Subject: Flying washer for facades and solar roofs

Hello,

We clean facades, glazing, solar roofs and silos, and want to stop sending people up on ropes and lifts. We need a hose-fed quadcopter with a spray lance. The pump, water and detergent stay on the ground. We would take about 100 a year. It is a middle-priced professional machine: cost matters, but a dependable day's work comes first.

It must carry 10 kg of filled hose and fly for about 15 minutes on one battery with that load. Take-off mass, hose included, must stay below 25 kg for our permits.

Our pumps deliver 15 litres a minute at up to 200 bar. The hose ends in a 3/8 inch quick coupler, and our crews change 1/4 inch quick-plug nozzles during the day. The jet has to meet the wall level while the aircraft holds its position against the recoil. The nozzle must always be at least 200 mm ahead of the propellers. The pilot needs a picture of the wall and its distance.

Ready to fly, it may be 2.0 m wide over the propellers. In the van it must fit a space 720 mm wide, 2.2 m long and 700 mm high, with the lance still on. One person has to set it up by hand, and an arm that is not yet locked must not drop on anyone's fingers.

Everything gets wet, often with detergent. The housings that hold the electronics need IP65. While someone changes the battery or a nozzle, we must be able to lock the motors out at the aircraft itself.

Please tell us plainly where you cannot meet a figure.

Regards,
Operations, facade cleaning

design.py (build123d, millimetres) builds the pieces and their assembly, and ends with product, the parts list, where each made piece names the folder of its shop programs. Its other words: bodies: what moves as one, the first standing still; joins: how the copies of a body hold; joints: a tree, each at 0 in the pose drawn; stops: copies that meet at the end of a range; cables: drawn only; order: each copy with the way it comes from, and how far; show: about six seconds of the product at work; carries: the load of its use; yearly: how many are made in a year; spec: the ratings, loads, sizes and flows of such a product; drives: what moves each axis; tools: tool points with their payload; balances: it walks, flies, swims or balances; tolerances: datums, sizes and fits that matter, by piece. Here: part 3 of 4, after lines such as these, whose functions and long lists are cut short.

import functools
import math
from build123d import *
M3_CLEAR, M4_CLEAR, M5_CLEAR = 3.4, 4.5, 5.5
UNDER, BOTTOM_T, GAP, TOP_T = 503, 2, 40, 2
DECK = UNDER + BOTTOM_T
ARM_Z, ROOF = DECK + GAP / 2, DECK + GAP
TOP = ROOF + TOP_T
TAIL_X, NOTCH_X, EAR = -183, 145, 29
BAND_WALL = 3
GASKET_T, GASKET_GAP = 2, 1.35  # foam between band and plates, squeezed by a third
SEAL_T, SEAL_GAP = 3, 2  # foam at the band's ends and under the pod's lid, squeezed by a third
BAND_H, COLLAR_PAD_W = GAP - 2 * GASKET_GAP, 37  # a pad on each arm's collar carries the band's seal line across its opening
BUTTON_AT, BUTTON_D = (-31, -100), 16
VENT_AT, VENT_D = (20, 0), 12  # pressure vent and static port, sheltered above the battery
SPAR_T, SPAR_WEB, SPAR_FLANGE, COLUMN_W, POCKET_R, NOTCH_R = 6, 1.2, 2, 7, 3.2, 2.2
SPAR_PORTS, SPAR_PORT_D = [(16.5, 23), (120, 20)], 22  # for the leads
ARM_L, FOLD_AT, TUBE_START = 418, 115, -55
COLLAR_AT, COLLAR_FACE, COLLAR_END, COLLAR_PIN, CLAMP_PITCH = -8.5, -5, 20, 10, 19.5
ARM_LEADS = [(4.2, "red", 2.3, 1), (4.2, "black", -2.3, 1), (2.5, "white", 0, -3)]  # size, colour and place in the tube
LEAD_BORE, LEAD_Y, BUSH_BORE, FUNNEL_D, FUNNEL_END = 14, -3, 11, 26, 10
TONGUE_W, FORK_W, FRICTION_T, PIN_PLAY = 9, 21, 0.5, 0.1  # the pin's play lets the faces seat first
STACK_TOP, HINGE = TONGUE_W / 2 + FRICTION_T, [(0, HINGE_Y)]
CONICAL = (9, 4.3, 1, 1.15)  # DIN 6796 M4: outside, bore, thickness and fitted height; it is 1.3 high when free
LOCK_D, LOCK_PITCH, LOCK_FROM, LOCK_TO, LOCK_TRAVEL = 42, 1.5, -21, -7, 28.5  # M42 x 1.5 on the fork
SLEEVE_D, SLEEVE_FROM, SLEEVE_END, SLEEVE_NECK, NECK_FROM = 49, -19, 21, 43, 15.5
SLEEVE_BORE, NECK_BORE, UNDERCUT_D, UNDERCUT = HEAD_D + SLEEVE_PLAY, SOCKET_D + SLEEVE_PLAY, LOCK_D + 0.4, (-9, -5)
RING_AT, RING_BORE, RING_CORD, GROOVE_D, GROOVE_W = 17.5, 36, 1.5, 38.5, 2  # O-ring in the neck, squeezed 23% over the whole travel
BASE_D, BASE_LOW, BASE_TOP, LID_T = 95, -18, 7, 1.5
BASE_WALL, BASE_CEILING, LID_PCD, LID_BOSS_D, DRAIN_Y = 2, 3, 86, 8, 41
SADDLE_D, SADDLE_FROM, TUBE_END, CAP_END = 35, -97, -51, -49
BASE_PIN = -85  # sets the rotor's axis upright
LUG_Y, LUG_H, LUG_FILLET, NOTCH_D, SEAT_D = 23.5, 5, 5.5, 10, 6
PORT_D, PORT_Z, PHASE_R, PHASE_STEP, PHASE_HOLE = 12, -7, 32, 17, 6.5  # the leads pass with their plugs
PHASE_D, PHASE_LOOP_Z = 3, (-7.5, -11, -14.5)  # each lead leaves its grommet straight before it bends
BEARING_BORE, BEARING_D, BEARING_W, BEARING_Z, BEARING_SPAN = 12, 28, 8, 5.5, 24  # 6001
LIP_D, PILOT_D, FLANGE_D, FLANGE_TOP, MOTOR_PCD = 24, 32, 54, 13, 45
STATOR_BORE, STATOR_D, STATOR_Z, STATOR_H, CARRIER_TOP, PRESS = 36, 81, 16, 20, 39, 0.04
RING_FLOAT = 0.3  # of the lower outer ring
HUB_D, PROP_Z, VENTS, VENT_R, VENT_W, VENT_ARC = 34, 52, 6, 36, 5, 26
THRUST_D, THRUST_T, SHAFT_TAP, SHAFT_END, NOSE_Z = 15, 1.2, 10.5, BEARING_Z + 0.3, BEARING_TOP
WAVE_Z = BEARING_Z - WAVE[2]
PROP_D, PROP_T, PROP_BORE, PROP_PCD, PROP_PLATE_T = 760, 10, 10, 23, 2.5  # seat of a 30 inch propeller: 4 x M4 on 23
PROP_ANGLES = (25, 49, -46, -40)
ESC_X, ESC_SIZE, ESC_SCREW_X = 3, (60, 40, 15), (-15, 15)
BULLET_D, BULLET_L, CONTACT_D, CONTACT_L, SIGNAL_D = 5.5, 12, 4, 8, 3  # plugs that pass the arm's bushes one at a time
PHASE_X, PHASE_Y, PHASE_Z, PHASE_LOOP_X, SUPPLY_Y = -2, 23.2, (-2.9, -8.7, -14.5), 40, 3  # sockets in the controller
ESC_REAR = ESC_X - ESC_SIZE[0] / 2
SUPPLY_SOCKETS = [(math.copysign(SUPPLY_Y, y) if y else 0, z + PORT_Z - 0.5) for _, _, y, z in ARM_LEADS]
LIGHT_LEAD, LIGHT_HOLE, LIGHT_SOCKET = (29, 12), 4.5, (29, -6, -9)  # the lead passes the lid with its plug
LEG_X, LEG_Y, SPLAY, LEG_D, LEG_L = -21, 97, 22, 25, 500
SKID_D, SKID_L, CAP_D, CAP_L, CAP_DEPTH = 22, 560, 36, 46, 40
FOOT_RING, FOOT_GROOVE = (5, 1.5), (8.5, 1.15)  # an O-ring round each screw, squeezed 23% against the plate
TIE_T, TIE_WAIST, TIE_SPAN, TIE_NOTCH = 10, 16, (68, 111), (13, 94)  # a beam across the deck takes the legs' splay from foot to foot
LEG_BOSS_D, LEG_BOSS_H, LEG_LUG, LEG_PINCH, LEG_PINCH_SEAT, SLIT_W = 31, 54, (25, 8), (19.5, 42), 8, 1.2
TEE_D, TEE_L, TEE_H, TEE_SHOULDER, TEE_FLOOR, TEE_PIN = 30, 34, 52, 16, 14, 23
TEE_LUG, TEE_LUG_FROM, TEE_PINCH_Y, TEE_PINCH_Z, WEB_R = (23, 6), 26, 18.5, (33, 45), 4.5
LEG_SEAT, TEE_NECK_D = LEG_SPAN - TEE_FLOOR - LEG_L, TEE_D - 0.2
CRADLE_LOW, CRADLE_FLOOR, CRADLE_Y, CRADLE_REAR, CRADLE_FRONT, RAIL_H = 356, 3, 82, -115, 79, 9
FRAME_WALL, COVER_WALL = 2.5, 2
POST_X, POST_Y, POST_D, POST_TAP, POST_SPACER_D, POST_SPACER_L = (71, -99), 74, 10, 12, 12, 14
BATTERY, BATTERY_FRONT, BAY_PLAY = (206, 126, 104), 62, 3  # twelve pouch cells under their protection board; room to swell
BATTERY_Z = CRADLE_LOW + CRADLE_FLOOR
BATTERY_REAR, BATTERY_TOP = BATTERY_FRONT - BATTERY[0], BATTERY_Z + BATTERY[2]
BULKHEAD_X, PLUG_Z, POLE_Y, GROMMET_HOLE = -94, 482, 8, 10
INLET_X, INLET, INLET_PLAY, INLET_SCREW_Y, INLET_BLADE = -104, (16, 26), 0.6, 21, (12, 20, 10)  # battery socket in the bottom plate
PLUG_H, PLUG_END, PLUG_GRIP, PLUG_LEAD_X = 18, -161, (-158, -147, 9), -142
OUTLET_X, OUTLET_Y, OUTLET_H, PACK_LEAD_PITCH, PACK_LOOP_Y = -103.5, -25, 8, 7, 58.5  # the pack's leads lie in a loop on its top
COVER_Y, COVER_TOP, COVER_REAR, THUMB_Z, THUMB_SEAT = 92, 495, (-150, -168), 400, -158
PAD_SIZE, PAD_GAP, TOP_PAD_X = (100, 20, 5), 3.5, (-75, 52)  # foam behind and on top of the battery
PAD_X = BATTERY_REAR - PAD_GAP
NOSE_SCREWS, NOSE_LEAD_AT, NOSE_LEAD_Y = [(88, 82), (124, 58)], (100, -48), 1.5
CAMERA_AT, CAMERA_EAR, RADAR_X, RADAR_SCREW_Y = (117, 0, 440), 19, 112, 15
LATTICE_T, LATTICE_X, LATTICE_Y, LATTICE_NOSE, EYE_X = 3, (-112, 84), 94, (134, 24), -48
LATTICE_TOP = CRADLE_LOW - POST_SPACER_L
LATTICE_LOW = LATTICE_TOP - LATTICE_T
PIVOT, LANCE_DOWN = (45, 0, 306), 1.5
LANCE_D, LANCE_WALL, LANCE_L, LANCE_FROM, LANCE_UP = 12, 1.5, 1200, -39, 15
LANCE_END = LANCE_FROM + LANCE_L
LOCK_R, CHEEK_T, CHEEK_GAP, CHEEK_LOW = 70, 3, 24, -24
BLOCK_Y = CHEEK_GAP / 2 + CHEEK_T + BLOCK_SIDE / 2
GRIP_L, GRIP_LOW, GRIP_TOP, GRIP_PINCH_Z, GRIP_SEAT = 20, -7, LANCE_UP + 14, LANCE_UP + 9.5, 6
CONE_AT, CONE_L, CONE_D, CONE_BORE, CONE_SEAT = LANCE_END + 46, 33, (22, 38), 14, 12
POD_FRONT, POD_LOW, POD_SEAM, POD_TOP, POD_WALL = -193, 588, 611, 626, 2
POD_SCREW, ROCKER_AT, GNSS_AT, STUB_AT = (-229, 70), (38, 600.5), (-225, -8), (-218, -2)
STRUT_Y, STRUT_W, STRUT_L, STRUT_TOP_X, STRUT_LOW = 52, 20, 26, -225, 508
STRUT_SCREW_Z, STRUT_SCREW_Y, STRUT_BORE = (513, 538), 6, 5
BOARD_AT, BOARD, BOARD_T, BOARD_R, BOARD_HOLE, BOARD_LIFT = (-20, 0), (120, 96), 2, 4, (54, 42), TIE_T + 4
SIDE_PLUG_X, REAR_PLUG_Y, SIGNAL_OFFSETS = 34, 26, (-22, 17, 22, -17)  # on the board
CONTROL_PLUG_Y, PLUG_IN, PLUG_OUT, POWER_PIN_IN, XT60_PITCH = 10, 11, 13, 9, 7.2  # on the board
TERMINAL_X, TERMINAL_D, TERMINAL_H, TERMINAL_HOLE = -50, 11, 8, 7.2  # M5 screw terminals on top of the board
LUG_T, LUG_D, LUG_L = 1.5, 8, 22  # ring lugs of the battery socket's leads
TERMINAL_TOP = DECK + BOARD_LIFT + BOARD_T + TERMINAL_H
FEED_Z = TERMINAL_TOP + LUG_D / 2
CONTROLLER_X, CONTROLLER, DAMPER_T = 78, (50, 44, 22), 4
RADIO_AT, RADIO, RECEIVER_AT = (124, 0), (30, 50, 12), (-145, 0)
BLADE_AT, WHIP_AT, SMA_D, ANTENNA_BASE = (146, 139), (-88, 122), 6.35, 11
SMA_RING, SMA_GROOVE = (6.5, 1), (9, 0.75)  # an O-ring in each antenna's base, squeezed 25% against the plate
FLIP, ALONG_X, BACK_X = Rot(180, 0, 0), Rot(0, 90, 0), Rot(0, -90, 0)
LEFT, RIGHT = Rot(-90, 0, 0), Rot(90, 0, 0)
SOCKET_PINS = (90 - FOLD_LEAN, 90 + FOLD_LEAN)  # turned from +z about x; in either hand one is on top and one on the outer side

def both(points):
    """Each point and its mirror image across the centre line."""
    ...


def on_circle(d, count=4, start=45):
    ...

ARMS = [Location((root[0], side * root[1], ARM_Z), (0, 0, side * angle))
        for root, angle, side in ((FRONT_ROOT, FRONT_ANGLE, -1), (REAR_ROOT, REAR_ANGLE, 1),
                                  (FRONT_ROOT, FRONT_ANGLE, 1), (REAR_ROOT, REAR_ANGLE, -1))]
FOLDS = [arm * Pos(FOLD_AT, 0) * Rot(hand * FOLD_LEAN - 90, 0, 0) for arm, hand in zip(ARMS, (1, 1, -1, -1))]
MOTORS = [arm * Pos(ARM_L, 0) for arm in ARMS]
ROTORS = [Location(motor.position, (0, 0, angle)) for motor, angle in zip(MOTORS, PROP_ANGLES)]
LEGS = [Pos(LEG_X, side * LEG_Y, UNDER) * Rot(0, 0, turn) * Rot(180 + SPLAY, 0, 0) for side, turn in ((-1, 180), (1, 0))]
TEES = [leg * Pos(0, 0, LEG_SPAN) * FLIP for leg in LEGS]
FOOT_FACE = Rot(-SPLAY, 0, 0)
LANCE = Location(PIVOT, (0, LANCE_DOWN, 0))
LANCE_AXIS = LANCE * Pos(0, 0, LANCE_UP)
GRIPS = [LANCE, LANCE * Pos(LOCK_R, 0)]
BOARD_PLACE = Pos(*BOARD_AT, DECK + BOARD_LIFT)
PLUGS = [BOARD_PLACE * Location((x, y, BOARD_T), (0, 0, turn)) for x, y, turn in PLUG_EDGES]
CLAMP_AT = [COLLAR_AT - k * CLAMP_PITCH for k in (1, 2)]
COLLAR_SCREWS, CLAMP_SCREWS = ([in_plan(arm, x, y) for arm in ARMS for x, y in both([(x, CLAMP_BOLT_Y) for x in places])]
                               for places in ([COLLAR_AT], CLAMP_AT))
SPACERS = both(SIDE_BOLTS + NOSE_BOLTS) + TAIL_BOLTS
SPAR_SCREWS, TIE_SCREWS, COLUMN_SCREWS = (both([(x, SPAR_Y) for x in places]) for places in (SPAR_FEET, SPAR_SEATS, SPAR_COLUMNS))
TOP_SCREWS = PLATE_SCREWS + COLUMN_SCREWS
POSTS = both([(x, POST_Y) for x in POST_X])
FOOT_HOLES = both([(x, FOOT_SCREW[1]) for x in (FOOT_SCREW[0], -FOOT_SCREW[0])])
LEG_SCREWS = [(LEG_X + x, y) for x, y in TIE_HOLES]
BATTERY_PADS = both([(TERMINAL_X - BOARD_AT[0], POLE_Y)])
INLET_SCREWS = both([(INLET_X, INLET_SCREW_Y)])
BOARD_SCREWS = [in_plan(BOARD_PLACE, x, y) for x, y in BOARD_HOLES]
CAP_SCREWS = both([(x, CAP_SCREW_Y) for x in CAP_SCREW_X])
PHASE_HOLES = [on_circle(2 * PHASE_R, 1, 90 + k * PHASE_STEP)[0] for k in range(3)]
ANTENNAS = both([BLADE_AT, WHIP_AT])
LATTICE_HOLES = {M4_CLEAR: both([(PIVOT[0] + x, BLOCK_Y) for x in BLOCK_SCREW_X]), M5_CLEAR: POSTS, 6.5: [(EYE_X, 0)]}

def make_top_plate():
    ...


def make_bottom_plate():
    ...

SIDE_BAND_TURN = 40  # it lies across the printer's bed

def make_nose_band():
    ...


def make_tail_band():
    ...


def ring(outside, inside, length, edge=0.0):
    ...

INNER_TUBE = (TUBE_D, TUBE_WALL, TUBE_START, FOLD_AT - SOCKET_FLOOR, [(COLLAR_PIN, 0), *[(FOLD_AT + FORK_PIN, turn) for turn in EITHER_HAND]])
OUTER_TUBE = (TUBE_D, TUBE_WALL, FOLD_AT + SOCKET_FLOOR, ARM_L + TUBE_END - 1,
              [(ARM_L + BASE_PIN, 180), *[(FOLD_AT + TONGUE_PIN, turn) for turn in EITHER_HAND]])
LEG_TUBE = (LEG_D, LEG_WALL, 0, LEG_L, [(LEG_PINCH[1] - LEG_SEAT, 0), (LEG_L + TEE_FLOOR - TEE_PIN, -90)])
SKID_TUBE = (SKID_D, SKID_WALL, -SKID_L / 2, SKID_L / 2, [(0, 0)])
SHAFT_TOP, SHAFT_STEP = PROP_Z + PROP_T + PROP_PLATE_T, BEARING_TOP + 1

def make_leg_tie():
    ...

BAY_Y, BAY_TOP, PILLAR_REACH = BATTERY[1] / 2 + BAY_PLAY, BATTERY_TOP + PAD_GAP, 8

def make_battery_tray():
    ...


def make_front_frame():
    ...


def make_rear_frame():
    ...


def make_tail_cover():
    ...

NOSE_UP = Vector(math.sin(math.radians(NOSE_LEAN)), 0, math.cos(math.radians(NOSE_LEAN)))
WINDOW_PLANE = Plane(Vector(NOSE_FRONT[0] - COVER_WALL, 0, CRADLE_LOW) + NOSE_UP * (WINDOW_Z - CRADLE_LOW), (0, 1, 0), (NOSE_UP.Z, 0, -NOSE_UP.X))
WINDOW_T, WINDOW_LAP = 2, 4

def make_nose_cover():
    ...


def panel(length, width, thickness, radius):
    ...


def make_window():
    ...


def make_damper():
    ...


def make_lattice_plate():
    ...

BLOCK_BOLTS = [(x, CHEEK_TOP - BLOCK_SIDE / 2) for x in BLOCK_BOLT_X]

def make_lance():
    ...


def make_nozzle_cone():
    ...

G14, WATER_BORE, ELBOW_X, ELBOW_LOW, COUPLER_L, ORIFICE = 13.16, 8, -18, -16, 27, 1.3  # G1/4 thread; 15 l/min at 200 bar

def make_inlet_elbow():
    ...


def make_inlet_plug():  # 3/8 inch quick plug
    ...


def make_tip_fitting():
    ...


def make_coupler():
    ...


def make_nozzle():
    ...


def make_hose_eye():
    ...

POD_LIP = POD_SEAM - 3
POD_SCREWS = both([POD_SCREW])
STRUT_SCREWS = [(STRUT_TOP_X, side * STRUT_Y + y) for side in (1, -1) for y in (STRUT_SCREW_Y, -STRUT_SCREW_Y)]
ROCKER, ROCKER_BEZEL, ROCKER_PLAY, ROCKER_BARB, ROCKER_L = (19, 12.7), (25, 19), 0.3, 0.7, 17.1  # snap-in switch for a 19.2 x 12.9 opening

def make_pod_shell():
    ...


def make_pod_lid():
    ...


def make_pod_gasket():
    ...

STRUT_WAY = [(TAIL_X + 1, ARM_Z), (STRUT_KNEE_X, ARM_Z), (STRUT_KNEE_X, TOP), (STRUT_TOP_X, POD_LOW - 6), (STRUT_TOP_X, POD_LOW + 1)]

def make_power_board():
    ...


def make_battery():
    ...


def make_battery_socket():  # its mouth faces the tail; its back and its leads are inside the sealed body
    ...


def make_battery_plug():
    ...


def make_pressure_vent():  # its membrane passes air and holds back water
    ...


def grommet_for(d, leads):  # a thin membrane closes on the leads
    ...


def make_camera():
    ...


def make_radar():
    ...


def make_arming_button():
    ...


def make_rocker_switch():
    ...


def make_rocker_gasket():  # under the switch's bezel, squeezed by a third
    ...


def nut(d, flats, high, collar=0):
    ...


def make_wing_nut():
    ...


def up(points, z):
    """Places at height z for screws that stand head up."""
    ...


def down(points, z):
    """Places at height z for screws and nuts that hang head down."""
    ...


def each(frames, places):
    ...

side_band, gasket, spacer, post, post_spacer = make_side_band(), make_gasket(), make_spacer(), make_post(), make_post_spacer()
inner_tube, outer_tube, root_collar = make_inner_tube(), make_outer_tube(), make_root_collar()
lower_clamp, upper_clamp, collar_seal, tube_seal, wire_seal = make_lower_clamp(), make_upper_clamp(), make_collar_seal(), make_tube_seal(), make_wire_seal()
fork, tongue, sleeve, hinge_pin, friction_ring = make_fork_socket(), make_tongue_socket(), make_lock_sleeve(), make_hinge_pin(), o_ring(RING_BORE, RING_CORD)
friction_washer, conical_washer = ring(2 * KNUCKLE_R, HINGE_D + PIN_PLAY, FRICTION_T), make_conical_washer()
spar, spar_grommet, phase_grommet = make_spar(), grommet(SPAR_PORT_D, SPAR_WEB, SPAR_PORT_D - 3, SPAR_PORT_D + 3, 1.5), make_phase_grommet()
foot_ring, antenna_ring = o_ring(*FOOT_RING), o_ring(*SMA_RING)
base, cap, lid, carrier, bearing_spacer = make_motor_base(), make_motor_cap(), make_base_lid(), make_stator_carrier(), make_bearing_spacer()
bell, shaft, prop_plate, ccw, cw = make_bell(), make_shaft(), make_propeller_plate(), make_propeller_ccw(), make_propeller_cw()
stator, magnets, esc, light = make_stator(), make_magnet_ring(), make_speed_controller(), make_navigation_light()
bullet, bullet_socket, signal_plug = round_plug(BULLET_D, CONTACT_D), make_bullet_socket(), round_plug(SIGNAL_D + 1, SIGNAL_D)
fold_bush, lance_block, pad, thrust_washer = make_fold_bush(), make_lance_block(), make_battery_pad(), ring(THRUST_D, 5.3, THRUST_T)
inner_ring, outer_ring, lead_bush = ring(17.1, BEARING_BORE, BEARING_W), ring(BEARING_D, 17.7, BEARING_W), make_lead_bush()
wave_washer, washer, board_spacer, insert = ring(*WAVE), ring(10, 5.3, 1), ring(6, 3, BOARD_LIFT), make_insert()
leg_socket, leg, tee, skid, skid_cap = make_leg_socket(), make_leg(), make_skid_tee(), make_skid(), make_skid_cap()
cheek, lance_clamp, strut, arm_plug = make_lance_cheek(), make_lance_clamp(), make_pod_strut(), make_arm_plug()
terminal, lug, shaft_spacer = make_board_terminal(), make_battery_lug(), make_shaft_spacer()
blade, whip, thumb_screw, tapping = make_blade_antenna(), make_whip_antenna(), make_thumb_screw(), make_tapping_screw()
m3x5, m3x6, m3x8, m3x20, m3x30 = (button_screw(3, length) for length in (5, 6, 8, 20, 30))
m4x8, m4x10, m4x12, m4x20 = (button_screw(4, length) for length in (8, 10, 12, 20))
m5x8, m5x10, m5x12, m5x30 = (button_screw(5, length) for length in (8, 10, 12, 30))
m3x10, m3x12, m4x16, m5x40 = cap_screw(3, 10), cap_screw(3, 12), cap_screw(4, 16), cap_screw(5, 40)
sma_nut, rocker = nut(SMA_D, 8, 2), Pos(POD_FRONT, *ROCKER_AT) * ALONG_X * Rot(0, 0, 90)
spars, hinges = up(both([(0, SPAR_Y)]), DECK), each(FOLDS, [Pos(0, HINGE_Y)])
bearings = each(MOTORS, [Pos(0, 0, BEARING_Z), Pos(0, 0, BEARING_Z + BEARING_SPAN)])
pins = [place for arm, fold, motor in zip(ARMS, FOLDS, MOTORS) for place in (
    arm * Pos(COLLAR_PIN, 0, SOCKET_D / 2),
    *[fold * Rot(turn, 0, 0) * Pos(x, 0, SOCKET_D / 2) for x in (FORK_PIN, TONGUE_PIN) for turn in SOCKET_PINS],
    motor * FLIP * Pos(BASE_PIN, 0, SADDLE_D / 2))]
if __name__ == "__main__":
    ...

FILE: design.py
    leg_pins = [place for socket, foot in zip(LEGS, TEES)
                for place in (socket * Pos(-LEG_BOSS_D / 2, 0, LEG_PINCH[1]) * BACK_X, foot * Pos(0, -TEE_NECK_D / 2, TEE_PIN) * RIGHT)]
    plus, minus, signal = (Pos(ESC_REAR, y, z) * BACK_X for y, z in SUPPLY_SOCKETS)
    phases = [Pos(PHASE_X, -PHASE_Y, z) * ALONG_X for z in PHASE_Z]
    pads = [Pos(PAD_X, 0, THUMB_Z) * ALONG_X, *down([(x, 0) for x in TOP_PAD_X], BAY_TOP)]
    wire_seals = [Pos(TAIL_X + BAND_WALL, y, ARM_Z) * ALONG_X for y in (STRUT_Y, -STRUT_Y)] + up(both([(STRUT_TOP_X, STRUT_Y)]), POD_LOW + BAND_WALL)
    terminals = up(both([(TERMINAL_X, POLE_Y)]), TERMINAL_TOP)
    skid_ends = [turn * Pos(0, 0, SKID_L / 2 - CAP_DEPTH) for turn in (ALONG_X, FLIP * BACK_X * Rot(0, 0, -2 * SPLAY))]
    bracket, cheek_y = Pos(PIVOT), CHEEK_GAP / 2 + CHEEK_T
    seals = [Pos(COLLAR_FACE / 2, side * COLLAR_PAD_W / 2) * turn for side, turn in ((1, LEFT), (-1, RIGHT))]
    assembly = Compound(children=[
        Pos(0, 0, UNDER) * make_bottom_plate(),  # Bottom plate-1
        Pos(0, 0, ROOF) * make_top_plate(),  # Top plate-1
        *[Pos(0, 0, z) * gasket for z in (DECK, ROOF - GASKET_T)],  # Gasket
        *[Pos(0, 0, ARM_Z) * turn * Rot(0, 0, -SIDE_BAND_TURN) * side_band for turn in (Rot(0, 0, 0), FLIP)],  # Side band
        Pos(0, 0, ARM_Z) * make_nose_band(),  # Nose band-1
        Pos(0, 0, ARM_Z) * make_tail_band(),  # Tail band-1
        *[place * spacer for place in up(SPACERS, DECK)],  # Spacer
        *[place * m3x8 for place in down(SPACERS, UNDER)],  # Spacer screw
        *[place * spar for place in spars],  # Spar
        *[place * spar_grommet for place in each(spars, [Pos(x, SPAR_T / 2, z) * RIGHT for x, z in SPAR_PORTS])],  # Spar grommet
        *[place * m3x8 for place in down(SPAR_SCREWS, UNDER)],  # Spar screw
        *[place * m3x20 for place in down(TIE_SCREWS, UNDER)],  # Tie screw
        *[place * m3x8 for place in down(COLLAR_SCREWS, UNDER)],  # Collar screw
        *[place * m3x30 for place in down(CLAMP_SCREWS, UNDER)],  # Clamp screw
        *[place * m3x8 for place in up(TOP_SCREWS, TOP)],  # Top screw
        *[arm * root_collar for arm in ARMS],  # Root collar
        *[place * collar_seal for place in each(ARMS, seals)],  # Collar seal
        *[place * lower_clamp for place in each(ARMS, [Pos(x, 0) * FLIP for x in CLAMP_AT])],  # Lower clamp
        *[place * upper_clamp for place in each(ARMS, [Pos(x, 0) for x in CLAMP_AT])],  # Upper clamp
        *[arm * Pos(TUBE_START, 0) * tube_seal for arm in ARMS],  # Tube seal
        *[arm * inner_tube for arm in ARMS],  # Inner tube
        *[arm * outer_tube for arm in ARMS],  # Outer tube
        *[place * m3x5 for place in pins],  # Pin screw
        *[fold * fork for fold in FOLDS],  # Fork socket
        *[fold * tongue for fold in FOLDS],  # Tongue socket
        *[fold * sleeve for fold in FOLDS],  # Lock sleeve
        *[hinge * Pos(0, 0, STACK_TOP) * hinge_pin for hinge in hinges],  # Hinge pin
        *[place * friction_washer for place in each(hinges, [Pos(0, 0, TONGUE_W / 2), Pos(0, 0, -STACK_TOP)])],  # Friction washer
        *[hinge * FLIP * Pos(0, 0, FORK_W / 2) * conical_washer for hinge in hinges],  # Conical washer
        *[hinge * FLIP * Pos(0, 0, FORK_W / 2 + CONICAL[3]) * m4x8 for hinge in hinges],  # Hinge screw
        *[place * fold_bush for place in each(FOLDS, [Pos(0, LEAD_Y) * Rot(0, 0, 180), Pos(0, LEAD_Y)])],  # Fold bush
        *[fold * Pos(RING_AT, 0) * ALONG_X * friction_ring for fold in FOLDS],  # Friction ring
        *[motor * base for motor in MOTORS],  # Motor base
        *[motor * Pos(TUBE_END, 0, PORT_Z) * ALONG_X * lead_bush for motor in MOTORS],  # Lead bush

        *[place * phase_grommet for place in each(MOTORS, up(PHASE_HOLES, BASE_CEILING))],  # Phase grommet
        *[motor * cap for motor in MOTORS],  # Motor cap
        *[place * m3x10 for place in each(MOTORS, up(CAP_SCREWS, LUG_H))],  # Cap screw
        *[motor * Pos(0, 0, BASE_LOW - LID_T) * lid for motor in MOTORS],  # Base lid
        *[place * m3x8 for place in each(MOTORS, down(on_circle(LID_PCD), BASE_LOW - LID_T))],  # Lid screw
        *[motor * esc for motor in MOTORS],  # Speed controller
        *[place * bullet for place in each(MOTORS, [*phases, minus])],  # Bullet plug
        *[motor * plus * bullet_socket for motor in MOTORS],  # Bullet socket
        *[motor * signal * signal_plug for motor in MOTORS],  # Signal plug
        *[motor * Pos(LIGHT_SOCKET) * LEFT * signal_plug for motor in MOTORS],  # Light plug
        *[place * m3x8 for place in each(MOTORS, down([(x, 0) for x in ESC_SCREW_X], BASE_LOW - LID_T))],  # Controller screw
        *[motor * Pos(0, 0, BASE_LOW - LID_T) * light for motor in MOTORS],  # Navigation light
        *[motor * carrier for motor in MOTORS],  # Stator carrier
        *[place * m4x10 for place in each(MOTORS, down(on_circle(MOTOR_PCD), BASE_CEILING))],  # Motor screw
        *[place * outer_ring for place in bearings],  # Bearing outer ring
        *[place * inner_ring for place in bearings],  # Bearing inner ring
        *[motor * Pos(0, 0, BEARING_Z + BEARING_W + RING_FLOAT) * bearing_spacer for motor in MOTORS],  # Bearing spacer
        *[motor * stator for motor in MOTORS],  # Stator
        *[rotor * magnets for rotor in ROTORS],  # Magnet ring
        *[rotor * bell for rotor in ROTORS],  # Bell
        *[rotor * shaft for rotor in ROTORS],  # Shaft
        *[rotor * Pos(0, 0, BEARING_Z + BEARING_W) * shaft_spacer for rotor in ROTORS],  # Shaft spacer
        *[motor * Pos(0, 0, WAVE_Z) * wave_washer for motor in MOTORS],  # Wave washer
        *[rotor * Pos(0, 0, BEARING_Z - THRUST_T) * thrust_washer for rotor in ROTORS],  # Thrust washer
        *[rotor * Pos(0, 0, BEARING_Z - THRUST_T) * FLIP * m5x10 for rotor in ROTORS],  # Shaft screw
        *[rotor * Pos(0, 0, PROP_Z + PROP_T / 2) * ccw for rotor in ROTORS[:2]],  # Propeller CCW
        *[rotor * Pos(0, 0, PROP_Z + PROP_T / 2) * cw for rotor in ROTORS[2:]],  # Propeller CW
        *[rotor * Pos(0, 0, PROP_Z + PROP_T) * prop_plate for rotor in ROTORS],  # Propeller plate
        *[place * m4x20 for place in each(ROTORS, up(on_circle(PROP_PCD), SHAFT_TOP))],  # Propeller screw
        *[place * leg_socket for place in LEGS],  # Leg socket
        *[place * foot_ring for place in each(LEGS, [FOOT_FACE * place for place in up(FOOT_HOLES, FOOT_GROOVE[1] / 2)])],  # Foot ring
        Pos(LEG_X, 0, DECK) * make_leg_tie(),  # Leg tie-1
        *[place * m4x20 for place in up(LEG_SCREWS, DECK + TIE_T)],  # Leg screw
        *[place * m3x5 for place in leg_pins],  # Leg pin screw
        *[place * Pos(LEG_PINCH[0], -LEG_LUG[1], LEG_PINCH[1]) * RIGHT * m4x16 for place in LEGS],  # Leg pinch screw
        *[place * Pos(0, 0, LEG_SEAT) * BACK_X * leg for place in LEGS],  # Leg
        *[place * tee for place in TEES],  # Skid tee
        *[place * m3x12 for place in each(TEES, [Pos(TEE_LUG[1], TEE_PINCH_Y, z) * ALONG_X for z in TEE_PINCH_Z])],  # Tee pinch screw
        *[place * Pos(0, TEE_D / 2) * LEFT * m3x6 for place in TEES],  # Skid screw
        *[place * LEFT * skid for place in TEES],  # Skid
        *[place * skid_cap for place in each(TEES, skid_ends)],  # Skid cap
        Location() * make_battery_tray(),  # Battery tray-1
        Location() * make_front_frame(),  # Front frame-1
        Location() * make_rear_frame(),  # Rear frame-1
        *[place * post for place in up(POSTS, BATTERY_Z)],  # Post
        *[place * m5x12 for place in up(POSTS, DECK)],  # Post screw
        *[place * post_spacer for place in up(POSTS, LATTICE_TOP)],  # Post spacer
        Pos(0, 0, LATTICE_LOW) * make_lattice_plate(),  # Lattice plate-1
        *[place * m5x30 for place in down(POSTS, LATTICE_LOW)],  # Lattice screw
        Pos(EYE_X, 0, LATTICE_LOW) * make_hose_eye(),  # Hose eye-1
        Pos(EYE_X, 0, LATTICE_TOP) * nut(6, 10, 5.2, 1.8),  # Eye nut-1
        Location() * make_tail_cover(),  # Tail cover-1
        *[place * Rot(0, 0, 90) * pad for place in pads],  # Battery pad
        *[Pos(x, y, THUMB_Z) * BACK_X * insert for x in (CRADLE_REAR, THUMB_SEAT) for y in (POST_Y, -POST_Y)],  # Insert
        *[Pos(THUMB_SEAT, y, THUMB_Z) * BACK_X * thumb_screw for y in (POST_Y, -POST_Y)],  # Thumb screw
        Pos(BATTERY_FRONT, 0, BATTERY_Z) * make_battery(),  # Battery-1
        Pos(INLET_X, 0) * make_battery_socket(),  # Battery socket-1
        Pos(0, 0, PLUG_Z) * make_battery_plug(),  # Battery plug-1
        *[place * m3x8 for place in down(INLET_SCREWS, UNDER)],  # Socket screw
        Pos(*VENT_AT, UNDER) * make_pressure_vent(),  # Pressure vent-1
        Pos(*VENT_AT, DECK) * nut(VENT_D, 17, 5),  # Vent nut-1
        Pos(*NOSE_LEAD_AT, UNDER) * grommet_for(2.5, both([(0, NOSE_LEAD_Y)])),  # Twin grommet-1
        Location() * make_nose_cover(),  # Nose cover-1
        *[place * tapping for place in up(both(NOSE_SCREWS), DECK)],  # Nose screw
        WINDOW_PLANE.offset(-WINDOW_T).location * make_window(),  # Window-1
        Pos(CAMERA_AT) * make_camera(),  # Camera-1
        *[place * tapping for place in up(both([(CAMERA_AT[0], CAMERA_EAR)]), CAMERA_AT[2] + 2)],  # Camera screw
        Pos(RADAR_X, 0, CRADLE_LOW + COVER_WALL) * make_radar(),  # Radar-1
        *[place * m3x8 for place in down(both([(RADAR_X, RADAR_SCREW_Y)]), CRADLE_LOW)],  # Radar screw
        *[bracket * Pos(0, y) * lance_block for y in (BLOCK_Y, -BLOCK_Y)],  # Lance block
        *[place * m4x10 for place in up(LATTICE_HOLES[M4_CLEAR], LATTICE_TOP)],  # Block screw
        *[bracket * Pos(0, y) * RIGHT * cheek for y in (cheek_y, -CHEEK_GAP / 2)],  # Lance cheek
        *[bracket * Pos(x, side * CHEEK_GAP / 2, z) * turn * m4x12 for side, turn in ((1, RIGHT), (-1, LEFT)) for x, z in BLOCK_BOLTS],  # Cheek bolt
        *[grip * lance_clamp for grip in GRIPS],  # Lance clamp
        *[grip * Pos(0, GRIP_SEAT, GRIP_PINCH_Z) * LEFT * m3x12 for grip in GRIPS],  # Lance pinch screw
        *[place * washer for place in each(GRIPS, [Pos(0, -cheek_y) * RIGHT, Pos(0, cheek_y) * LEFT])],  # Lance washer
        *[grip * Pos(0, -cheek_y - 1) * RIGHT * m5x40 for grip in GRIPS],  # Lance bolt
        GRIPS[0] * Pos(0, cheek_y + 1) * LEFT * nut(5, 8, 4.7, 1.5),  # Pivot nut-1
        GRIPS[1] * Pos(0, cheek_y + 1) * LEFT * ring(10, 5.3, 0.5),  # Spring washer-1
        GRIPS[1] * Pos(0, cheek_y + 1.5) * LEFT * make_wing_nut(),  # Wing nut-1
        LANCE_AXIS * make_lance(),  # Lance-1
        LANCE_AXIS * Pos(LANCE_FROM, 0) * make_inlet_elbow(),  # Inlet elbow-1
        LANCE_AXIS * Pos(LANCE_FROM + ELBOW_X, 0, ELBOW_LOW) * make_inlet_plug(),  # Inlet plug-1
        LANCE_AXIS * Pos(LANCE_END, 0) * ALONG_X * make_tip_fitting(),  # Tip fitting-1
        LANCE_AXIS * Pos(LANCE_END + 2, 0) * ALONG_X * make_coupler(),  # Coupler-1
        LANCE_AXIS * Pos(CONE_AT, 0) * ALONG_X * make_nozzle(),  # Nozzle-1
        LANCE_AXIS * Pos(CONE_AT, 0) * ALONG_X * make_nozzle_cone(),  # Nozzle cone-1
        *[Pos(0, y) * strut for y in (STRUT_Y, -STRUT_Y)],  # Pod strut
        *[Pos(TAIL_X + BAND_WALL, y, z) * ALONG_X * tapping for y in (STRUT_Y, -STRUT_Y) for z in STRUT_SCREW_Z],  # Strut screw
        Location() * make_pod_shell(),  # Pod shell-1
        *[place * tapping for place in up(STRUT_SCREWS, POD_LOW + BAND_WALL)],  # Shell screw
        *[place * wire_seal for place in wire_seals],  # Wire seal
        Pos(0, 0, POD_SEAM - SEAL_GAP) * make_pod_gasket(),  # Pod gasket-1
        Location() * make_pod_lid(),  # Pod lid-1
        *[place * tapping for place in down(POD_SCREWS, POD_LIP)],  # Pod screw
        Pos(*GNSS_AT, POD_LOW + POD_WALL) * panel(44, 50, 16, 8),  # Satellite receiver-1
        rocker * make_rocker_gasket(),  # Rocker gasket-1
        rocker * Pos(0, 0, GASKET_GAP) * make_rocker_switch(),  # Rocker switch-1
        BOARD_PLACE * make_power_board(),  # Power board-1
        *[BOARD_PLACE * Pos(x, y) * terminal for x, y in BATTERY_PADS],  # Board terminal
        *[place * lug for place in terminals],  # Battery lug
        *[place * Pos(0, 0, LUG_T) * m5x8 for place in terminals],  # Terminal screw
        *[place * board_spacer for place in up(BOARD_SCREWS, DECK)],  # Board spacer
        *[place * m3x8 for place in up(BOARD_SCREWS, DECK + BOARD_LIFT + BOARD_T)],  # Board screw
        *[place * m3x8 for place in down(BOARD_SCREWS, UNDER)],  # Floor screw
        *[place * arm_plug for place in PLUGS],  # Arm plug
        Pos(CONTROLLER_X, 0, DECK) * make_damper(),  # Damper-1
        Pos(CONTROLLER_X, 0, DECK + DAMPER_T) * panel(*CONTROLLER, 3),  # Flight controller-1
        Pos(*RADIO_AT, DECK) * panel(*RADIO, 2),  # Video radio-1
        Pos(*RECEIVER_AT, DECK) * panel(40, 26, 12, 2),  # Control receiver-1
        *[Pos(x, y, UNDER) * Rot(0, 0, 180 * (y < 0)) * blade for x, y in ANTENNAS[:2]],  # Blade antenna
        *[place * whip for place in up(ANTENNAS[2:], UNDER)],  # Whip antenna
        *[place * antenna_ring for place in up(ANTENNAS, UNDER - SMA_GROOVE[1] / 2)],  # Antenna ring
        *[place * sma_nut for place in up(ANTENNAS, DECK)],  # Antenna nut
        Pos(*BUTTON_AT, TOP) * make_arming_button(),  # Arming button-1
        Pos(*BUTTON_AT, ROOF) * FLIP * nut(BUTTON_D, 19, 3),  # Button nut-1
    ])


# ---------------------------------------------------------------- wiring

def lead(d, colour, points, bend=None):
    """A cable along (body, point) corners, each corner rounded to the bend radius."""
    bend, through = bend or 3.6 * d, []
    spots = [Vector(p) for _, p in points]
    ways = [(b - a).normalized() for a, b in zip(spots, spots[1:])]
    stops = [(points[0][0], spots[0], ways[0])]
    for (body, _), spot, before, after in zip(points[1:], spots[1:], ways, ways[1:]):
        reach = bend * math.tan(math.radians(before.get_angle(after)) / 2)
        stops += [(body, spot - before * reach, before), (body, spot + after * reach, after)]
    for body, spot, way in stops + [(points[-1][0], spots[-1], ways[-1])]:
        if not through or (spot - Vector(through[-1][1])).length > 0.5:
            through.append([body, [round(v, 2) for v in spot], [round(v, 3) for v in way]])
    return {"d": d, "finish": f"{colour} rubber", "through": through}


def on(body, points, frame=Location()):
    return [(body, (frame * Pos(*p)).position) for p in points]


def arm_leads(k):
    """Plus, minus and signal from the board through the tube and the fold to their plugs in the speed controller; phases and light."""
    arm, side, cables = f"arm {k + 1}", (-1, 1, 1, -1)[k], []
    for (d, colour, y, z), (socket_y, socket_z) in zip(ARM_LEADS, SUPPLY_SOCKETS):
        if d > 3:
            start = [(PLUG_OUT, 1.5 * y, 4), (31 + side * y / 2 if k % 2 else 49 + side * y, 1.5 * y, 4)]
        elif k % 2:  # between the battery socket and the arm plug, then under the supply leads
            start = [(-5, SIGNAL_OFFSETS[k], 3), (3, SIGNAL_OFFSETS[k], 3), (14, side * 9.5, -2), (33, side * 9.5, -2)]
        else:  # over the arm plug and through the spar, then under the supply leads
            start = [(-5, SIGNAL_OFFSETS[k], 3), (1, SIGNAL_OFFSETS[k], 3), (12, 0, 13), (39, -side * 2, 11), (39, -side * 46, 1)]
        inside = [(TUBE_START - (12 if k % 2 else 16 - side * y / 2), y, z), (FOLD_AT - 70, y, z)]
        # The supply leads cross the fold side by side, 14.5 from the hinge, which is over three of their diameters.
        fold = [point for body, x in (("frame", -30), ("frame", -FUNNEL_END), (arm, FUNNEL_END), (arm, 25))
                for point in on(body, [(x, LEAD_Y - z, y)], FOLDS[k])]
        slack = [(FOLD_AT + 50 + 24 * wave, y, z + 9 * (-1) ** wave) for wave in range(7)]  # 25 of slack, for the fold and to lower the lid
        port = [(BASE_PIN + 6, y, socket_z), (TUBE_END + 6, y, socket_z), (ESC_REAR - BULLET_L - 1, socket_y, socket_z), (ESC_REAR - BULLET_L, socket_y, socket_z)]
        cables.append(lead(d, colour, on("frame", start, PLUGS[k]) + on("frame", inside, ARMS[k]) + fold + on(arm, slack, ARMS[k]) + on(arm, port, MOTORS[k])))
    for (x, y), z, end, colour in zip(PHASE_HOLES, PHASE_LOOP_Z, PHASE_Z, ("blue", "yellow", "orange")):  # a loop lets the lid come down 60
        loop = [(24, PHASE_Y, z), (PHASE_LOOP_X, PHASE_Y, z), (PHASE_LOOP_X, -PHASE_Y, end), (PHASE_X + BULLET_L, -PHASE_Y, end)]
        cables.append(lead(PHASE_D, colour, on(arm, [(x, y, STATOR_Z - 2.5), (x, y, z), *loop], MOTORS[k]), 3 * PHASE_D))
    x, y, z = LIGHT_SOCKET
    cables.append(lead(1.6, "black", on(arm, [(*LIGHT_LEAD, BASE_LOW + 1), (*LIGHT_LEAD, z), (x, y + BULLET_L, z)], MOTORS[k]), 5))
    return cables


def body_leads():
    board_top, nose_x, nose_y = DECK + BOARD_LIFT + BOARD_T, *NOSE_LEAD_AT
    rear, flank = CONTROLLER_X - CONTROLLER[0] / 2, CONTROLLER[1] / 2
    board_end, radio_z, runs = BOARD_AT[0] + BOARD[0] / 2, DECK + 8, []
    for colour, side in (("red", 1), ("black", -1)):
        step, lying = side * PACK_LEAD_PITCH / 2, BATTERY_TOP + OUTLET_H / 2  # 150 of lead: the plug's stroke of 15 only swings the loop
        runs.append((6, colour, [(OUTLET_X + step, OUTLET_Y, lying), (OUTLET_X + step, PACK_LOOP_Y + step, lying),
                                 (PLUG_LEAD_X, PACK_LOOP_Y + step, PLUG_Z + step), (PLUG_LEAD_X, INLET[1] / 2, PLUG_Z + step)], 18))
        y = side * POLE_Y  # the socket's leads are too short to reach the wrong terminal
        runs.append((6, colour, [(INLET_X + INLET[0] / 2, y, FEED_Z), (TERMINAL_X - LUG_L, y, FEED_Z)]))
    runs += [(3, "black", [(board_end - 5, y, board_top + 3), (rear, y, board_top + 3)])
             for y in (CONTROL_PLUG_Y, -CONTROL_PLUG_Y)]  # supply and sense; four motor signals
    to_pod = {side: [*[(x, side * STRUT_Y, z) for x, z in STRUT_WAY[-2:0:-1]], (-160, side * STRUT_Y, ARM_Z), (-110, side * 58, 537),
                     (64, side * 58, 537), (64, side * flank, 526)] for side in (1, -1)}
    (radio_x, _), radio_top, port_x = RADIO_AT, DECK + RADIO[2], SPAR_PORTS[1][0]
    runs += [
        (2.5, "black", [(STRUT_TOP_X, GNSS_AT[1] - 25, 602), (STRUT_TOP_X, -STRUT_Y, 602), *to_pod[-1]], 10),  # satellite receiver
        (2.5, "black", [(POD_FRONT + GASKET_GAP - ROCKER_L, *ROCKER_AT), (STRUT_TOP_X, STRUT_Y - 20, 607), (STRUT_TOP_X, STRUT_Y, 607),
                        *to_pod[1]], 8),  # rocker
        (2.5, "black", [(*BUTTON_AT, TOP - 20), (*BUTTON_AT, 518), (-12, -97, 519), (74, -112, 515), (port_x, -100, 518.5), (port_x, -60, 518.5),
                        (74, -60, 515), (74, -flank, 515)], 8),  # arming button
        (3, "black", [(RECEIVER_AT[0] + 12, 0, DECK + 12), (RECEIVER_AT[0] + 12, 0, 541), (30, 0, 541), (42, 0, 526), (rear, 0, 526)]),  # receiver
        (3, "black", [(radio_x - 6, RADIO[1] / 2, radio_z), (radio_x - 6, 36, radio_z), (92, 36, radio_z), (92, flank, radio_z)], 9),  # radio
        (2.5, "black", [(CAMERA_AT[0] - 4, -13, 456), (nose_x, nose_y - NOSE_LEAD_Y, 456), (nose_x, nose_y - NOSE_LEAD_Y, 530), (radio_x - 8, -15, 530),
                        (radio_x - 8, -15, radio_top)]),  # camera
        (2.5, "black", [(RADAR_X - 8, -12, 400), (92, -12, 400), (92, -30, 450), (nose_x, nose_y + NOSE_LEAD_Y, 480), (nose_x, nose_y + NOSE_LEAD_Y, 520),
                        (nose_x - 6, -flank, 520)]),  # radar
    ]
    for side in (1, -1):
        x, y = BLADE_AT[0], side * BLADE_AT[1]
        runs.append((1.8, "brown", [(x, y, UNDER + 8), (x, y, 531), (port_x, side * 110, 531), (port_x, side * 60, 531), (radio_x + 6, side * 15, 531),
                                    (radio_x + 6, side * 15, radio_top)]))
        x, y = WHIP_AT[0], side * WHIP_AT[1]
        runs.append((1.8, "brown", [(x, y, UNDER + 8), (x, y, 534), (-100, side * 55, 534), (RECEIVER_AT[0], side * 7, 534),
                                    (RECEIVER_AT[0], side * 7, DECK + 12)]))
    return [lead(d, colour, on("frame", points), *bend) for d, colour, points, *bend in runs]


# ---------------------------------------------------------------- product

def made(name, material, finish, **more):
    return {name: {"folder": name.lower().replace(" ", "_"), "material": material, "finish": finish, **more}}


def bought(name, what, finish=None, **more):
    return {name: {"bought": what, **({"finish": finish} if finish else {}), **more}}


def thread(male, d, pitch, start, end):
    return {"male": male, "d": d, "pitch": pitch, "from": list(start), "to": list(end)}


def copies(name, count, group=0):
    """The names of a run of copies; group counts the runs of that length before it."""
    return [f"{name}-{group * count + k + 1}" for k in range(count)]


def way(frame, direction):
    return [round(v, 5) for v in (frame * Pos(*direction)).position - frame.position]


def spot(frame, point=(0, 0, 0)):
    return [round(v, 4) for v in (frame * Pos(*point)).position]


def put(names, direction=None, travel=40, frame=Location(), **more):
    step = {"put": [names] if isinstance(names, str) else names, **more}
    return {**step, "from": way(frame, direction), "travel": travel} if direction else step


UP, DOWN, FORE, AFT, PORT, STARBOARD = (0, 0, 1), (0, 0, -1), (1, 0, 0), (-1, 0, 0), (0, 1, 0), (0, -1, 0)
ROTOR_NUMBERS = (1, 2, 3, 4)


def drive_steps(n):
    k, motor = n - 1, MOTORS[n - 1]
    return [
        {"group": f"lid {n}", "steps": [
            put(f"Base lid-{n}"), put(f"Speed controller-{n}", UP), put(copies("Controller screw", 2, k), DOWN), put(f"Navigation light-{n}", DOWN),
            put(f"Light plug-{n}", PORT, 40, motor), put(copies("Bullet plug", 4, k)[:3], FORE, 45, motor),
            *[put(name, AFT, 30, motor) for name in (f"Signal plug-{n}", f"Bullet plug-{4 * n}", f"Bullet socket-{n}")]]},
        {"group": f"bell {n}", "steps": [put(f"Bell-{n}"), put(f"Magnet ring-{n}", DOWN), put(f"Shaft-{n}", UP, 70)]},
        {"group": f"base {n}", "steps": [put(f"Motor base-{n}"), put(f"Lead bush-{n}", AFT, 60, motor), put(copies("Phase grommet", 3, k), UP, 20)]},
        {"group": f"drive {n}", "steps": [
            put(f"Stator carrier-{n}"), put([f"Bearing outer ring-{2 * n}", f"Bearing inner ring-{2 * n}"], DOWN),
            put(f"Bearing spacer-{n}", DOWN), put(f"Stator-{n}", UP), put(f"@bell {n}", UP, 70), put(f"Shaft spacer-{n}", DOWN),
            put([f"Bearing outer ring-{2 * n - 1}", f"Bearing inner ring-{2 * n - 1}"], DOWN), put(f"Thrust washer-{n}", DOWN),
            put(f"Shaft screw-{n}", DOWN), put(f"Wave washer-{n}", DOWN), put(f"@base {n}", DOWN), put(copies("Motor screw", 4, k), DOWN)]}]


def arm_steps(n):
    """The lid goes on last: the leads are drawn through the finished arm, and plugged in while it hangs below the base."""
    k, arm, fold = n - 1, ARMS[n - 1], FOLDS[n - 1]
    collar_pin, *socket_pins, base_pin = copies("Pin screw", 6, k)
    pin_steps = [put(name, UP, 20, fold * Rot(turn, 0, 0)) for name, turn in zip(socket_pins, 2 * SOCKET_PINS)]
    return [
        {"group": f"sleeve {n}", "steps": [put(f"Lock sleeve-{n}"), put(f"Friction ring-{n}", AFT, 50, arm)]},
        {"group": f"tongue {n}", "steps": [
            put(f"Tongue socket-{n}"), put(f"Friction washer-{2 * n - 1}", UP, 25, fold), put(f"Friction washer-{2 * n}", DOWN, 25, fold)]},
        {"group": f"arm {n}", "steps": [
            put(f"Fork socket-{n}"), put(f"@tongue {n}", FORE, 30, arm), put(f"Hinge pin-{n}", UP, 40, fold),
            put(f"Conical washer-{n}", DOWN, 25, fold), put(f"Hinge screw-{n}", DOWN, 25, fold),
            put(f"Fold bush-{2 * n - 1}", AFT, 65, arm), put(f"Fold bush-{2 * n}", FORE, 65, arm), put(f"@sleeve {n}", FORE, 90, arm),
            put(f"Inner tube-{n}", AFT, 50, arm), put(f"Root collar-{n}", AFT, 90, arm), put(collar_pin, UP),
            put(f"Collar seal-{2 * n - 1}", PORT, 10, arm), put(f"Collar seal-{2 * n}", STARBOARD, 10, arm), put(f"Outer tube-{n}", FORE, 50, arm),
            *pin_steps, put(f"@drive {n}", FORE, 60, arm), put(base_pin, DOWN), put(f"Motor cap-{n}", UP), put(copies("Cap screw", 4, k), UP),
            put(f"Tube seal-{n}", AFT, 20, arm), put(f"@lid {n}", DOWN), put(copies("Lid screw", 4, k), DOWN)]}]


def leg_steps(n):
    tee_frame, leg_frame = TEES[n - 1], LEGS[n - 1]
    return [{"group": f"leg {n}", "steps": [
        put(f"Skid tee-{n}"), put(f"Skid-{n}", FORE, 310, tee_frame), put(f"Skid screw-{n}", PORT, 20, tee_frame),
        put(f"Skid cap-{2 * n - 1}", FORE, 50, tee_frame), put(f"Skid cap-{2 * n}", AFT, 50, tee_frame), put(f"Leg-{n}", UP, 50, tee_frame),
        put(f"Leg pin screw-{2 * n}", STARBOARD, 20, tee_frame), put(copies("Tee pinch screw", 2, n - 1), FORE, 30, tee_frame),
        put(f"Leg socket-{n}", UP, 60, tee_frame), put(f"Leg pin screw-{2 * n - 1}", AFT, 20, leg_frame),
        put(f"Leg pinch screw-{n}", STARBOARD, 30, leg_frame), put(copies("Foot ring", 4, n - 1), UP, 10)]}]


ORDER = [
    *[step for n in ROTOR_NUMBERS for step in drive_steps(n) + arm_steps(n)], *leg_steps(1), *leg_steps(2),
    {"group": "rear frame", "steps": [put("Rear frame-1"), put(copies("Insert", 2), AFT), put("Battery pad-2", DOWN, 20)]},
    {"group": "front frame", "steps": [put("Front frame-1"), put("Battery pad-3", DOWN, 20)]},
    {"group": "nose", "steps": [put("Nose cover-1"), put("Window-1", tuple(NOSE_UP), 150), put("Radar-1", AFT, 60), put(copies("Radar screw", 2), DOWN),
                                put("Camera-1", UP, 70), put(copies("Camera screw", 2), UP, 70)]},
    {"group": "tail cover", "steps": [put("Tail cover-1"), put(copies("Insert", 2, 1), AFT), put("Battery pad-1", FORE, 50)]},
    *[{"group": f"cheek {n}", "steps": [put(f"Lance block-{n}"), put(f"Lance cheek-{n}", inward), put(copies("Cheek bolt", 2, n - 1), inward)]}
      for n, inward in ((1, STARBOARD), (2, PORT))],
    {"group": "lattice", "steps": [put("Lattice plate-1"), put("@cheek 1", DOWN), put("@cheek 2", DOWN), put(copies("Block screw", 4), UP),
                                   put("Hose eye-1", DOWN), put("Eye nut-1", UP)]},
    {"group": "lance", "steps": [
        put("Lance-1"), put("Lance clamp-2", AFT, 130, LANCE), put("Lance clamp-1", AFT, 60, LANCE), put(copies("Lance pinch screw", 2), PORT),
        put("Inlet elbow-1", AFT, 30, LANCE), put("Inlet plug-1", DOWN, 20, LANCE),
        *[put(names, FORE, 30, LANCE) for names in ("Tip fitting-1", ["Coupler-1", "Nozzle-1"], "Nozzle cone-1")]]},
    {"group": "tail", "steps": [put("Tail band-1"), put(copies("Pod strut", 2), AFT), put(copies("Strut screw", 4), FORE), put("Pod shell-1", UP),
                                put(copies("Shell screw", 4), UP), put("Satellite receiver-1", UP), put("Rocker gasket-1", FORE), put("Rocker switch-1", FORE),
                                put(copies("Wire seal", 2), FORE, 15), put(copies("Wire seal", 2, 1), UP),
                                put("Pod gasket-1", UP), put("Pod lid-1", UP), put(copies("Pod screw", 2), DOWN)]},
    {"group": "roof", "steps": [put("Top plate-1"), put("Gasket-2", DOWN), put("Arming button-1", UP), put("Button nut-1", DOWN)]},
    put("Bottom plate-1"), put("Gasket-1", UP), put("Twin grommet-1", UP), put("Pressure vent-1", DOWN), put("Vent nut-1", UP),
    put(copies("Spacer", len(SPACERS)), UP), put(copies("Spacer screw", len(SPACERS)), DOWN),
    put("@leg 1", DOWN), put("@leg 2", DOWN), put("Leg tie-1", UP), put(copies("Leg screw", 8), UP),
    {"group": "board", "steps": [put("Power board-1"), put(copies("Arm plug", 4) + copies("Board terminal", 2), UP)]},
    put(copies("Board spacer", 4), UP), put(copies("Floor screw", 4), DOWN), put("@board", UP), put(copies("Board screw", 4), UP),
    put("Battery socket-1", UP), put(copies("Socket screw", 2), DOWN), put(copies("Battery lug", 2), UP), put(copies("Terminal screw", 2), UP),
    put(copies("Post", 4), DOWN), put(copies("Post screw", 4), UP),
    *[{"group": f"spar {n}", "steps": [put(f"Spar-{n}"), put(copies("Spar grommet", 2, n - 1), PORT, 15)]} for n in (1, 2)],
    put("@spar 1", UP, 50), put("@spar 2", UP, 50), put(copies("Tie screw", len(TIE_SCREWS)) + copies("Spar screw", len(SPAR_SCREWS)), DOWN),
    put("@rear frame", DOWN, 150), put("@front frame", DOWN, 150), put("Battery tray-1", DOWN), put(copies("Post spacer", 4), DOWN),
    put("@nose", DOWN, 20), put(copies("Nose screw", 4), UP), put("@lattice", DOWN), put(copies("Lattice screw", 4), DOWN),
    put("Damper-1", UP), put(["Flight controller-1", "Video radio-1", "Control receiver-1"], UP),

    *[step for n, name in enumerate(copies("Blade antenna", 2) + copies("Whip antenna", 2), 1) for step in (
        {"group": f"antenna {n}", "steps": [put(name), put(f"Antenna ring-{n}", UP, 15)]}, put(f"@antenna {n}", DOWN))],
    put(copies("Antenna nut", 4), UP),
    put(copies("Lower clamp", 8), UP), put(copies("Side band", 2) + ["Nose band-1"], UP, 50), put("@tail", UP, 50),
    *[put(f"@arm {n}", UP, 60) for n in ROTOR_NUMBERS], put(copies("Collar screw", len(COLLAR_SCREWS)), DOWN),
    put(copies("Upper clamp", 8), UP), put(copies("Clamp screw", len(CLAMP_SCREWS)), DOWN),
    {"put": ["@roof"], "path": [[0, 0, 25], [40, 0, 0], [0, 0, 80]]}, put(copies("Top screw", len(TOP_SCREWS)), UP),
    put("@lance", DOWN, 70), put(["Lance washer-1", "Lance washer-3"], STARBOARD), put(copies("Lance bolt", 2), STARBOARD, 50),
    put(["Lance washer-2", "Lance washer-4"], PORT), put("Spring washer-1", PORT), put(["Pivot nut-1", "Wing nut-1"], PORT),
    put("Battery-1", AFT, 220), put("Battery plug-1", AFT, 15),
    put("@tail cover", AFT, 60), put(copies("Thumb screw", 2), AFT, 60),
    put(copies("Propeller CCW", 2) + copies("Propeller CW", 2), UP), put(copies("Propeller plate", 4), UP), put(copies("Propeller screw", 16), UP),
]

ALLOY, HARD_ALLOY, SHEET_ALLOY = "aluminium 6061-T6", "aluminium 7075-T6", "aluminium 5052-H32"
CARBON_DENSITY = 1.55e-3  # g/mm3
CARBON, BLACK, BLUE, STAINLESS = "#232325 plastic", "black anodised", "#1450c8 paint", "stainless steel"
MOTOR_KIT = "frameless outrunner motor 8120, 36 slots 42 poles, 100 rpm/V, 44.4 V 60 A"
NOZZLE_SET = "1/4 inch ball-lock quick coupler with FKM seal and 25 degree fan nozzle, 15 l/min, 280 bar"
UNLOCKED = LOCK_TRAVEL / LOCK_PITCH * 360
SMA_THREAD = [thread(True, SMA_D, 0.706, (0, 0, 0), (0, 0, 8))]
WATER = dict(material="stainless steel 316")


def along_arm(k):
    """The rotor angle that lays propeller k along its arm."""
    turn = math.degrees(math.atan2(*way(ARMS[k], FORE)[1::-1])) - PROP_ANGLES[k]
    return round((turn + 90) % 180 - 90, 1)


STOWED = {f"rotor {n}": along_arm(n - 1) for n in ROTOR_NUMBERS}


def carbon_tube(name, d, wall, start, end, pins, fit=""):
    """Stock tube, cut to length and drilled by its supplier."""
    return bought(name, f"roll-wrapped carbon fibre tube {d:g} x {d - 2 * wall:g}{fit}, cut to {end - start:g}", CARBON, material="carbon fibre",
                  grams=round(math.pi * (d - wall) * wall * (end - start) * CARBON_DENSITY))


PIECES = [
    *[made(name, ALLOY, BLACK) for name in ("Bottom plate", "Top plate")],
    carbon_tube("Inner tube", *INNER_TUBE), carbon_tube("Outer tube", *OUTER_TUBE),
    carbon_tube("Leg", *LEG_TUBE, fit=", ground to f9"), carbon_tube("Skid", *SKID_TUBE),
    *[made(name, "PA12", BLUE) for name in ("Side band", "Nose band", "Tail band", "Battery tray", "Front frame", "Rear frame", "Tail cover",
                                            "Nose cover", "Pod strut", "Pod shell", "Pod lid")],
    *[made(name, ALLOY, BLACK) for name in ("Spacer", "Spar", "Root collar", "Lower clamp", "Upper clamp", "Motor base", "Motor cap", "Bell", "Propeller plate",
                                            "Leg socket", "Skid tee", "Post", "Post spacer", "Lattice plate", "Lance block", "Lance clamp")],
    *[made(name, ALLOY, "aluminium") for name in ("Stator carrier", "Bearing spacer", "Shaft spacer")],
    *[made(name, SHEET_ALLOY, BLACK) for name in ("Base lid", "Lance cheek")],
    *[made(name, "foam", "black rubber") for name in ("Gasket", "Collar seal", "Pod gasket", "Rocker gasket", "Battery pad", "Damper")],
    made("Fork socket", HARD_ALLOY, BLACK, threads=[thread(True, LOCK_D, LOCK_PITCH, (LOCK_FROM, 0, 0), (LOCK_TO, 0, 0))]),
    made("Tongue socket", HARD_ALLOY, BLACK), made("Leg tie", HARD_ALLOY, BLACK),
    made("Lock sleeve", ALLOY, BLACK, threads=[thread(False, LOCK_D, LOCK_PITCH, (SLEEVE_FROM, 0, 0), (UNDERCUT[0], 0, 0))]),
    made("Shaft", "stainless steel 303", STAINLESS), made("Hinge pin", "stainless steel 420", STAINLESS),
    made("Lance", "stainless steel 316", STAINLESS),
    made("Skid cap", "rubber EPDM", "#1668d8 plastic"), made("Nozzle cone", "PA12", "#14469b paint"),
    made("Window", "acrylic", "clear"), made("Power board", "FR4", "green plastic"),
    # Screws in tapped metal go in with medium threadlocker, and those through the bottom plate, the tail band and the pod's floor
    # with sealant under their heads; the bearings are stainless and sealed on both sides.
    *[bought(name, size, STAINLESS) for size, names in {
        "ISO7380 M3x5": ["Pin screw", "Leg pin screw"], "ISO7380 M3x6": ["Skid screw"],
        "ISO7380 M3x8": ["Spacer screw", "Spar screw", "Collar screw", "Lid screw", "Controller screw", "Radar screw", "Socket screw", "Board screw"],
        "ISO7380 M3x20": ["Tie screw"], "ISO7380 M3x30": ["Clamp screw"], "ISO7380 M4x8": ["Hinge screw"], "ISO7380 M4x10": ["Motor screw", "Block screw"],
        "ISO7380 M4x12": ["Cheek bolt"], "ISO7380 M4x20": ["Propeller screw", "Leg screw"], "ISO7380 M5x8": ["Terminal screw"],
        "ISO7380 M5x10": ["Shaft screw"], "ISO7380 M5x12": ["Post screw"], "ISO7380 M5x30": ["Lattice screw"], "ISO4762 M3x10": ["Cap screw"],
        "ISO4762 M3x12": ["Tee pinch screw", "Lance pinch screw"], "ISO4762 M4x16": ["Leg pinch screw"],
        "ISO4762 M5x40": ["Lance bolt"], "ISO7040 M5": ["Pivot nut"],
        "ISO7040 M6": ["Eye nut"], "DIN315 M5": ["Wing nut"], "ISO7089 M5": ["Lance washer"], "DIN137 M5": ["Spring washer"],
        "TAPPING 2.9x9.5": ["Nose screw", "Camera screw", "Strut screw", "Shell screw", "Pod screw"],
        "BEARING 6001": ["Bearing outer ring", "Bearing inner ring"]}.items() for name in names],
    bought("Insert", "INSERT M4x8"), bought("Friction ring", f"ORING {RING_BORE}x{RING_CORD}"),
    bought("Foot ring", "ORING {}x{}".format(*FOOT_RING)), bought("Antenna ring", "ORING {}x{}".format(*SMA_RING)),
    *[bought(name, "self-sealing button head screw M3 x 8, O-ring under its head, stainless", STAINLESS, material="stainless steel 304", grams=0.6,
             threads=[thread(True, 3, 0.5, (0, 0, 0), (0, 0, -8))]) for name in ("Top screw", "Floor screw")],
    bought("Thrust washer", "large washer ISO 7093 M5, 5.3 x 15 x 1.2, stainless", STAINLESS, material="stainless steel 304", grams=1.5),
    bought("Rocker switch", "sealed snap-in rocker switch, bezel 25 x 19, 60 V 3 A", "black plastic", material="PA6", grams=5),
    bought("Friction washer", "phenolic friction washer 7.1 x 12 x 0.5", "brown plastic", material="phenolic laminate", grams=0.05),
    bought("Conical washer", "conical spring washer DIN 6796 M4, 4.3 x 9 x 1, 1.3 high when free, stainless", STAINLESS,
           material="stainless spring steel 301", grams=0.4),
    bought("Wave washer", "bearing preload wave washer 23 x 27.5 x 0.35, 1.6 high when free, stainless", STAINLESS, material="stainless spring steel 301", grams=0.5),
    bought("Thumb screw", "captive knurled thumb screw M4 x 50 with nylon locking patch", STAINLESS, material="stainless steel 304", grams=11,
           threads=[thread(True, 4, 0.7, (0, 0, -40), (0, 0, -50))]),
    bought("Hose eye", "eye bolt M6 x 12, stainless", STAINLESS, material="stainless steel 316", grams=26, threads=[thread(True, 6, 1, (0, 0, 0), (0, 0, 12))]),
    bought("Board spacer", "round aluminium spacer 6 x 14, tapped M3", "aluminium", material=ALLOY, grams=0.8,
           threads=[thread(False, 3, 0.5, (0, 0, 0), (0, 0, BOARD_LIFT))]),
    bought("Pressure vent", "membrane pressure vent M12 x 1.5 with O-ring, IP67", "black plastic", material="PA6", grams=2,
           threads=[thread(True, VENT_D, 1.5, (0, 0, 0), (0, 0, 8))]),
    bought("Vent nut", "nylon lock nut M12 x 1.5", "black plastic", material="PA6", grams=0.8, threads=[thread(False, VENT_D, 1.5, (0, 0, 0), (0, 0, 5))]),
    bought("Fold bush", "flanged nylon cable bush for a 14 hole, 11 bore with rounded mouths", "black plastic", material="PA6", grams=0.9),
    bought("Twin grommet", "rubber grommet for a 10 hole and two 2.5 leads", "black rubber", material="rubber", grams=0.6),
    bought("Tube seal", "ribbed silicone sealing insert for a 26 bore, with three holes that stretch over the plugs", "black rubber", material="silicone", grams=3),
    bought("Wire seal", "ribbed silicone single-wire seal for a 5 bore", "black rubber", material="silicone", grams=0.1),
    bought("Lead bush", "silicone grommet for a 12 hole in a 6 wall", "black rubber", material="silicone", grams=0.3),
    bought("Phase grommet", "silicone grommet for a 6.5 hole in a 4 wall, 3 bore", "black rubber", material="silicone", grams=0.25),
    bought("Spar grommet", "rubber grommet for a 22 hole in a 1.2 wall, 19 bore", "black rubber", material="rubber", grams=0.9),
    bought("Stator", MOTOR_KIT, "copper", material="electrical steel M270-35A", grams=360),
    bought("Magnet ring", MOTOR_KIT, "steel", material="mild steel S235", grams=130),
    bought("Speed controller", "potted field-oriented speed controller 44.4 V 80 A, with a 12 V light socket", "dark grey plastic", material=ALLOY, grams=75,
           threads=[thread(False, 3, 0.5, (x, 0, BASE_LOW), (x, 0, BASE_LOW + 8)) for x in ESC_SCREW_X]),
    bought("Bullet plug", "gold-plated 4 mm bullet plug in a sealing sleeve, 70 A", "black plastic", material="brass C360", grams=1.5),
    bought("Bullet socket", "gold-plated 4 mm bullet socket in a sealing sleeve, 70 A", "red plastic", material="brass C360", grams=1.5),
    bought("Signal plug", "sealed keyed round plug, 3 poles, 4 mm, 1 A", "black plastic", material="PA6", grams=0.5),
    bought("Light plug", "sealed keyed round plug, 2 poles, 4 mm, 1 A", "black plastic", material="PA6", grams=0.5),
    bought("Navigation light", "sealed LED navigation light 12 V 1 W, self-adhesive", "#2a2a2c plastic", material="PC", grams=6),
    # Each propeller and each bell is balanced to grade G6.3 (10 g mm a rotor), since the arms' first modes lie near the hover speed.
    bought("Propeller CCW", "balanced carbon propeller 30 x 10 inch, anticlockwise", CARBON, material="carbon fibre", grams=105),
    bought("Propeller CW", "balanced carbon propeller 30 x 10 inch, clockwise", CARBON, material="carbon fibre", grams=105),
    bought("Battery", "lithium polymer battery 12S 44.4 V 22 Ah 25C with protection board for charging and balancing, 200 A fuse and thermistor",
           "#3a3a38 plastic", material="PC", grams=5400),
    bought("Battery socket", "sealed keyed right-angle panel socket IP67 with gasket, two 8 mm contacts, 120 A, 300 A for 10 s", "black plastic",
           material="PA6", grams=30, threads=[thread(False, 3, 0.5, (0, y, DECK), (0, y, DECK + 7)) for y in (INLET_SCREW_Y, -INLET_SCREW_Y)]),
    bought("Battery plug", "sealed keyed latching anti-spark plug IP67 with side entry, two 8 mm contacts, 120 A, 300 A for 10 s", "black plastic",
           material="PA6", grams=30),
    bought("Battery lug", "tinned copper ring lug M5 for 8 AWG", "steel", material="copper", grams=4),
